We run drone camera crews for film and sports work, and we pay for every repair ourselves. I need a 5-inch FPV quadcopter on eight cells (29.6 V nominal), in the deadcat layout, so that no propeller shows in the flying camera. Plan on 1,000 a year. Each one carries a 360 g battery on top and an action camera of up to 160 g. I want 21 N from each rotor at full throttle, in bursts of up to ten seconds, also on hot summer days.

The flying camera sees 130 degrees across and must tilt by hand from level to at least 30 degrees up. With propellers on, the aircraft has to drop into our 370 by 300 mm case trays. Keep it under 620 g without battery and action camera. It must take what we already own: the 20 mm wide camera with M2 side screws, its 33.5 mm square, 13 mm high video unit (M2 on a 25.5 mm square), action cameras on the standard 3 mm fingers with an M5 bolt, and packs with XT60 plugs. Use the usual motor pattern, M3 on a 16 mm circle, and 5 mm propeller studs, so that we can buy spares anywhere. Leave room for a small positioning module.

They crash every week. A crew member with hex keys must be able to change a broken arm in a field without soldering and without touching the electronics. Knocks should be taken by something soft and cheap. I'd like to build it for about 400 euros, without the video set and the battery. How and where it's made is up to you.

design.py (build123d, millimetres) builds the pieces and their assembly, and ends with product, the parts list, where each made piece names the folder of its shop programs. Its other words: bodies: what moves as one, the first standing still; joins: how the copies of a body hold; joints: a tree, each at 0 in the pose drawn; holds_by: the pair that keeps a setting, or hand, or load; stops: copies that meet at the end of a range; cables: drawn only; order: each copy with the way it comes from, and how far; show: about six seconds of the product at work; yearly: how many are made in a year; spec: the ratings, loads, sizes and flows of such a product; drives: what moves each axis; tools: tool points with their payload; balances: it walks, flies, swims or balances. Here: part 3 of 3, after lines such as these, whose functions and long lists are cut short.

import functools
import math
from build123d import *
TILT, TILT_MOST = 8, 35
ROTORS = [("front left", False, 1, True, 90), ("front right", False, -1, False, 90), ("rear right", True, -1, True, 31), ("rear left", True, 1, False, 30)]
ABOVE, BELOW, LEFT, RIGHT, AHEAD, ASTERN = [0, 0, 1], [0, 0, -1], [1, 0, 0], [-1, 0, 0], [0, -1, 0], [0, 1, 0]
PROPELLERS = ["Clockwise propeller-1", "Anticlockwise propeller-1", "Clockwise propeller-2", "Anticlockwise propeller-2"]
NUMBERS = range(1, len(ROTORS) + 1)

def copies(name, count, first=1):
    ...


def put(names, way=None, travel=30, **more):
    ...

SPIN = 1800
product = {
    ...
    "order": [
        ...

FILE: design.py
        put("@camera cage", AHEAD, 50), put(copies("Plate screw", 2, 3), BELOW), put("Chin bumper-1", BELOW), put(copies("Chin screw", 2), BELOW),
        put("Cage cheek-1", LEFT), put("Cage cheek-2", RIGHT), put(copies("Cheek screw", 2), LEFT), put(copies("Cheek screw", 2, 3), RIGHT),
        # the top plate's slot is threaded over the battery plug, held on edge; the slit grommet is closed round the leads and pressed in from below before the plate is lowered
        {"group": "top plate", "steps": [put("Top plate-1"), put("Lead grommet-1", BELOW, 10), put("Lead tie-1", in_place="tied")]},
        put("@top plate", ABOVE, 10), put([*copies("Plate screw", 4, 5), *copies("Tail screw", 2)], ABOVE),
        {"group": "camera mount", "steps": [put("Camera mount-1"), put(copies("Mount limiter", 4), BELOW, 10)]}, put("@camera mount", ABOVE), put(copies("Mount screw", 4), ABOVE),
        put("Battery pad-1", ABOVE, 10), put(PROPELLERS, ABOVE), put(copies("Propeller nut", 4), ABOVE),
    ],
    "show": [
        {"move": {"camera tilt": -TILT}, "seconds": 0.6},
        {"move": {"camera tilt": TILT_MOST - TILT}, "seconds": 1},
        {"move": {name: -SPIN / 5 if clockwise else SPIN / 5 for name, _, _, clockwise, _ in ROTORS}, "seconds": 1.2, "steady": True},
        {"move": {name: -2 * SPIN if clockwise else 2 * SPIN for name, _, _, clockwise, _ in ROTORS}, "seconds": 3.2, "steady": True},
    ],
    "spec": {"grams": 561, "volts": 29.6, "loads": [{"on": f"Motor base-{n}", "newtons": 21, "way": ABOVE} for n in NUMBERS]},  # dry mass; each rotor's full thrust
}
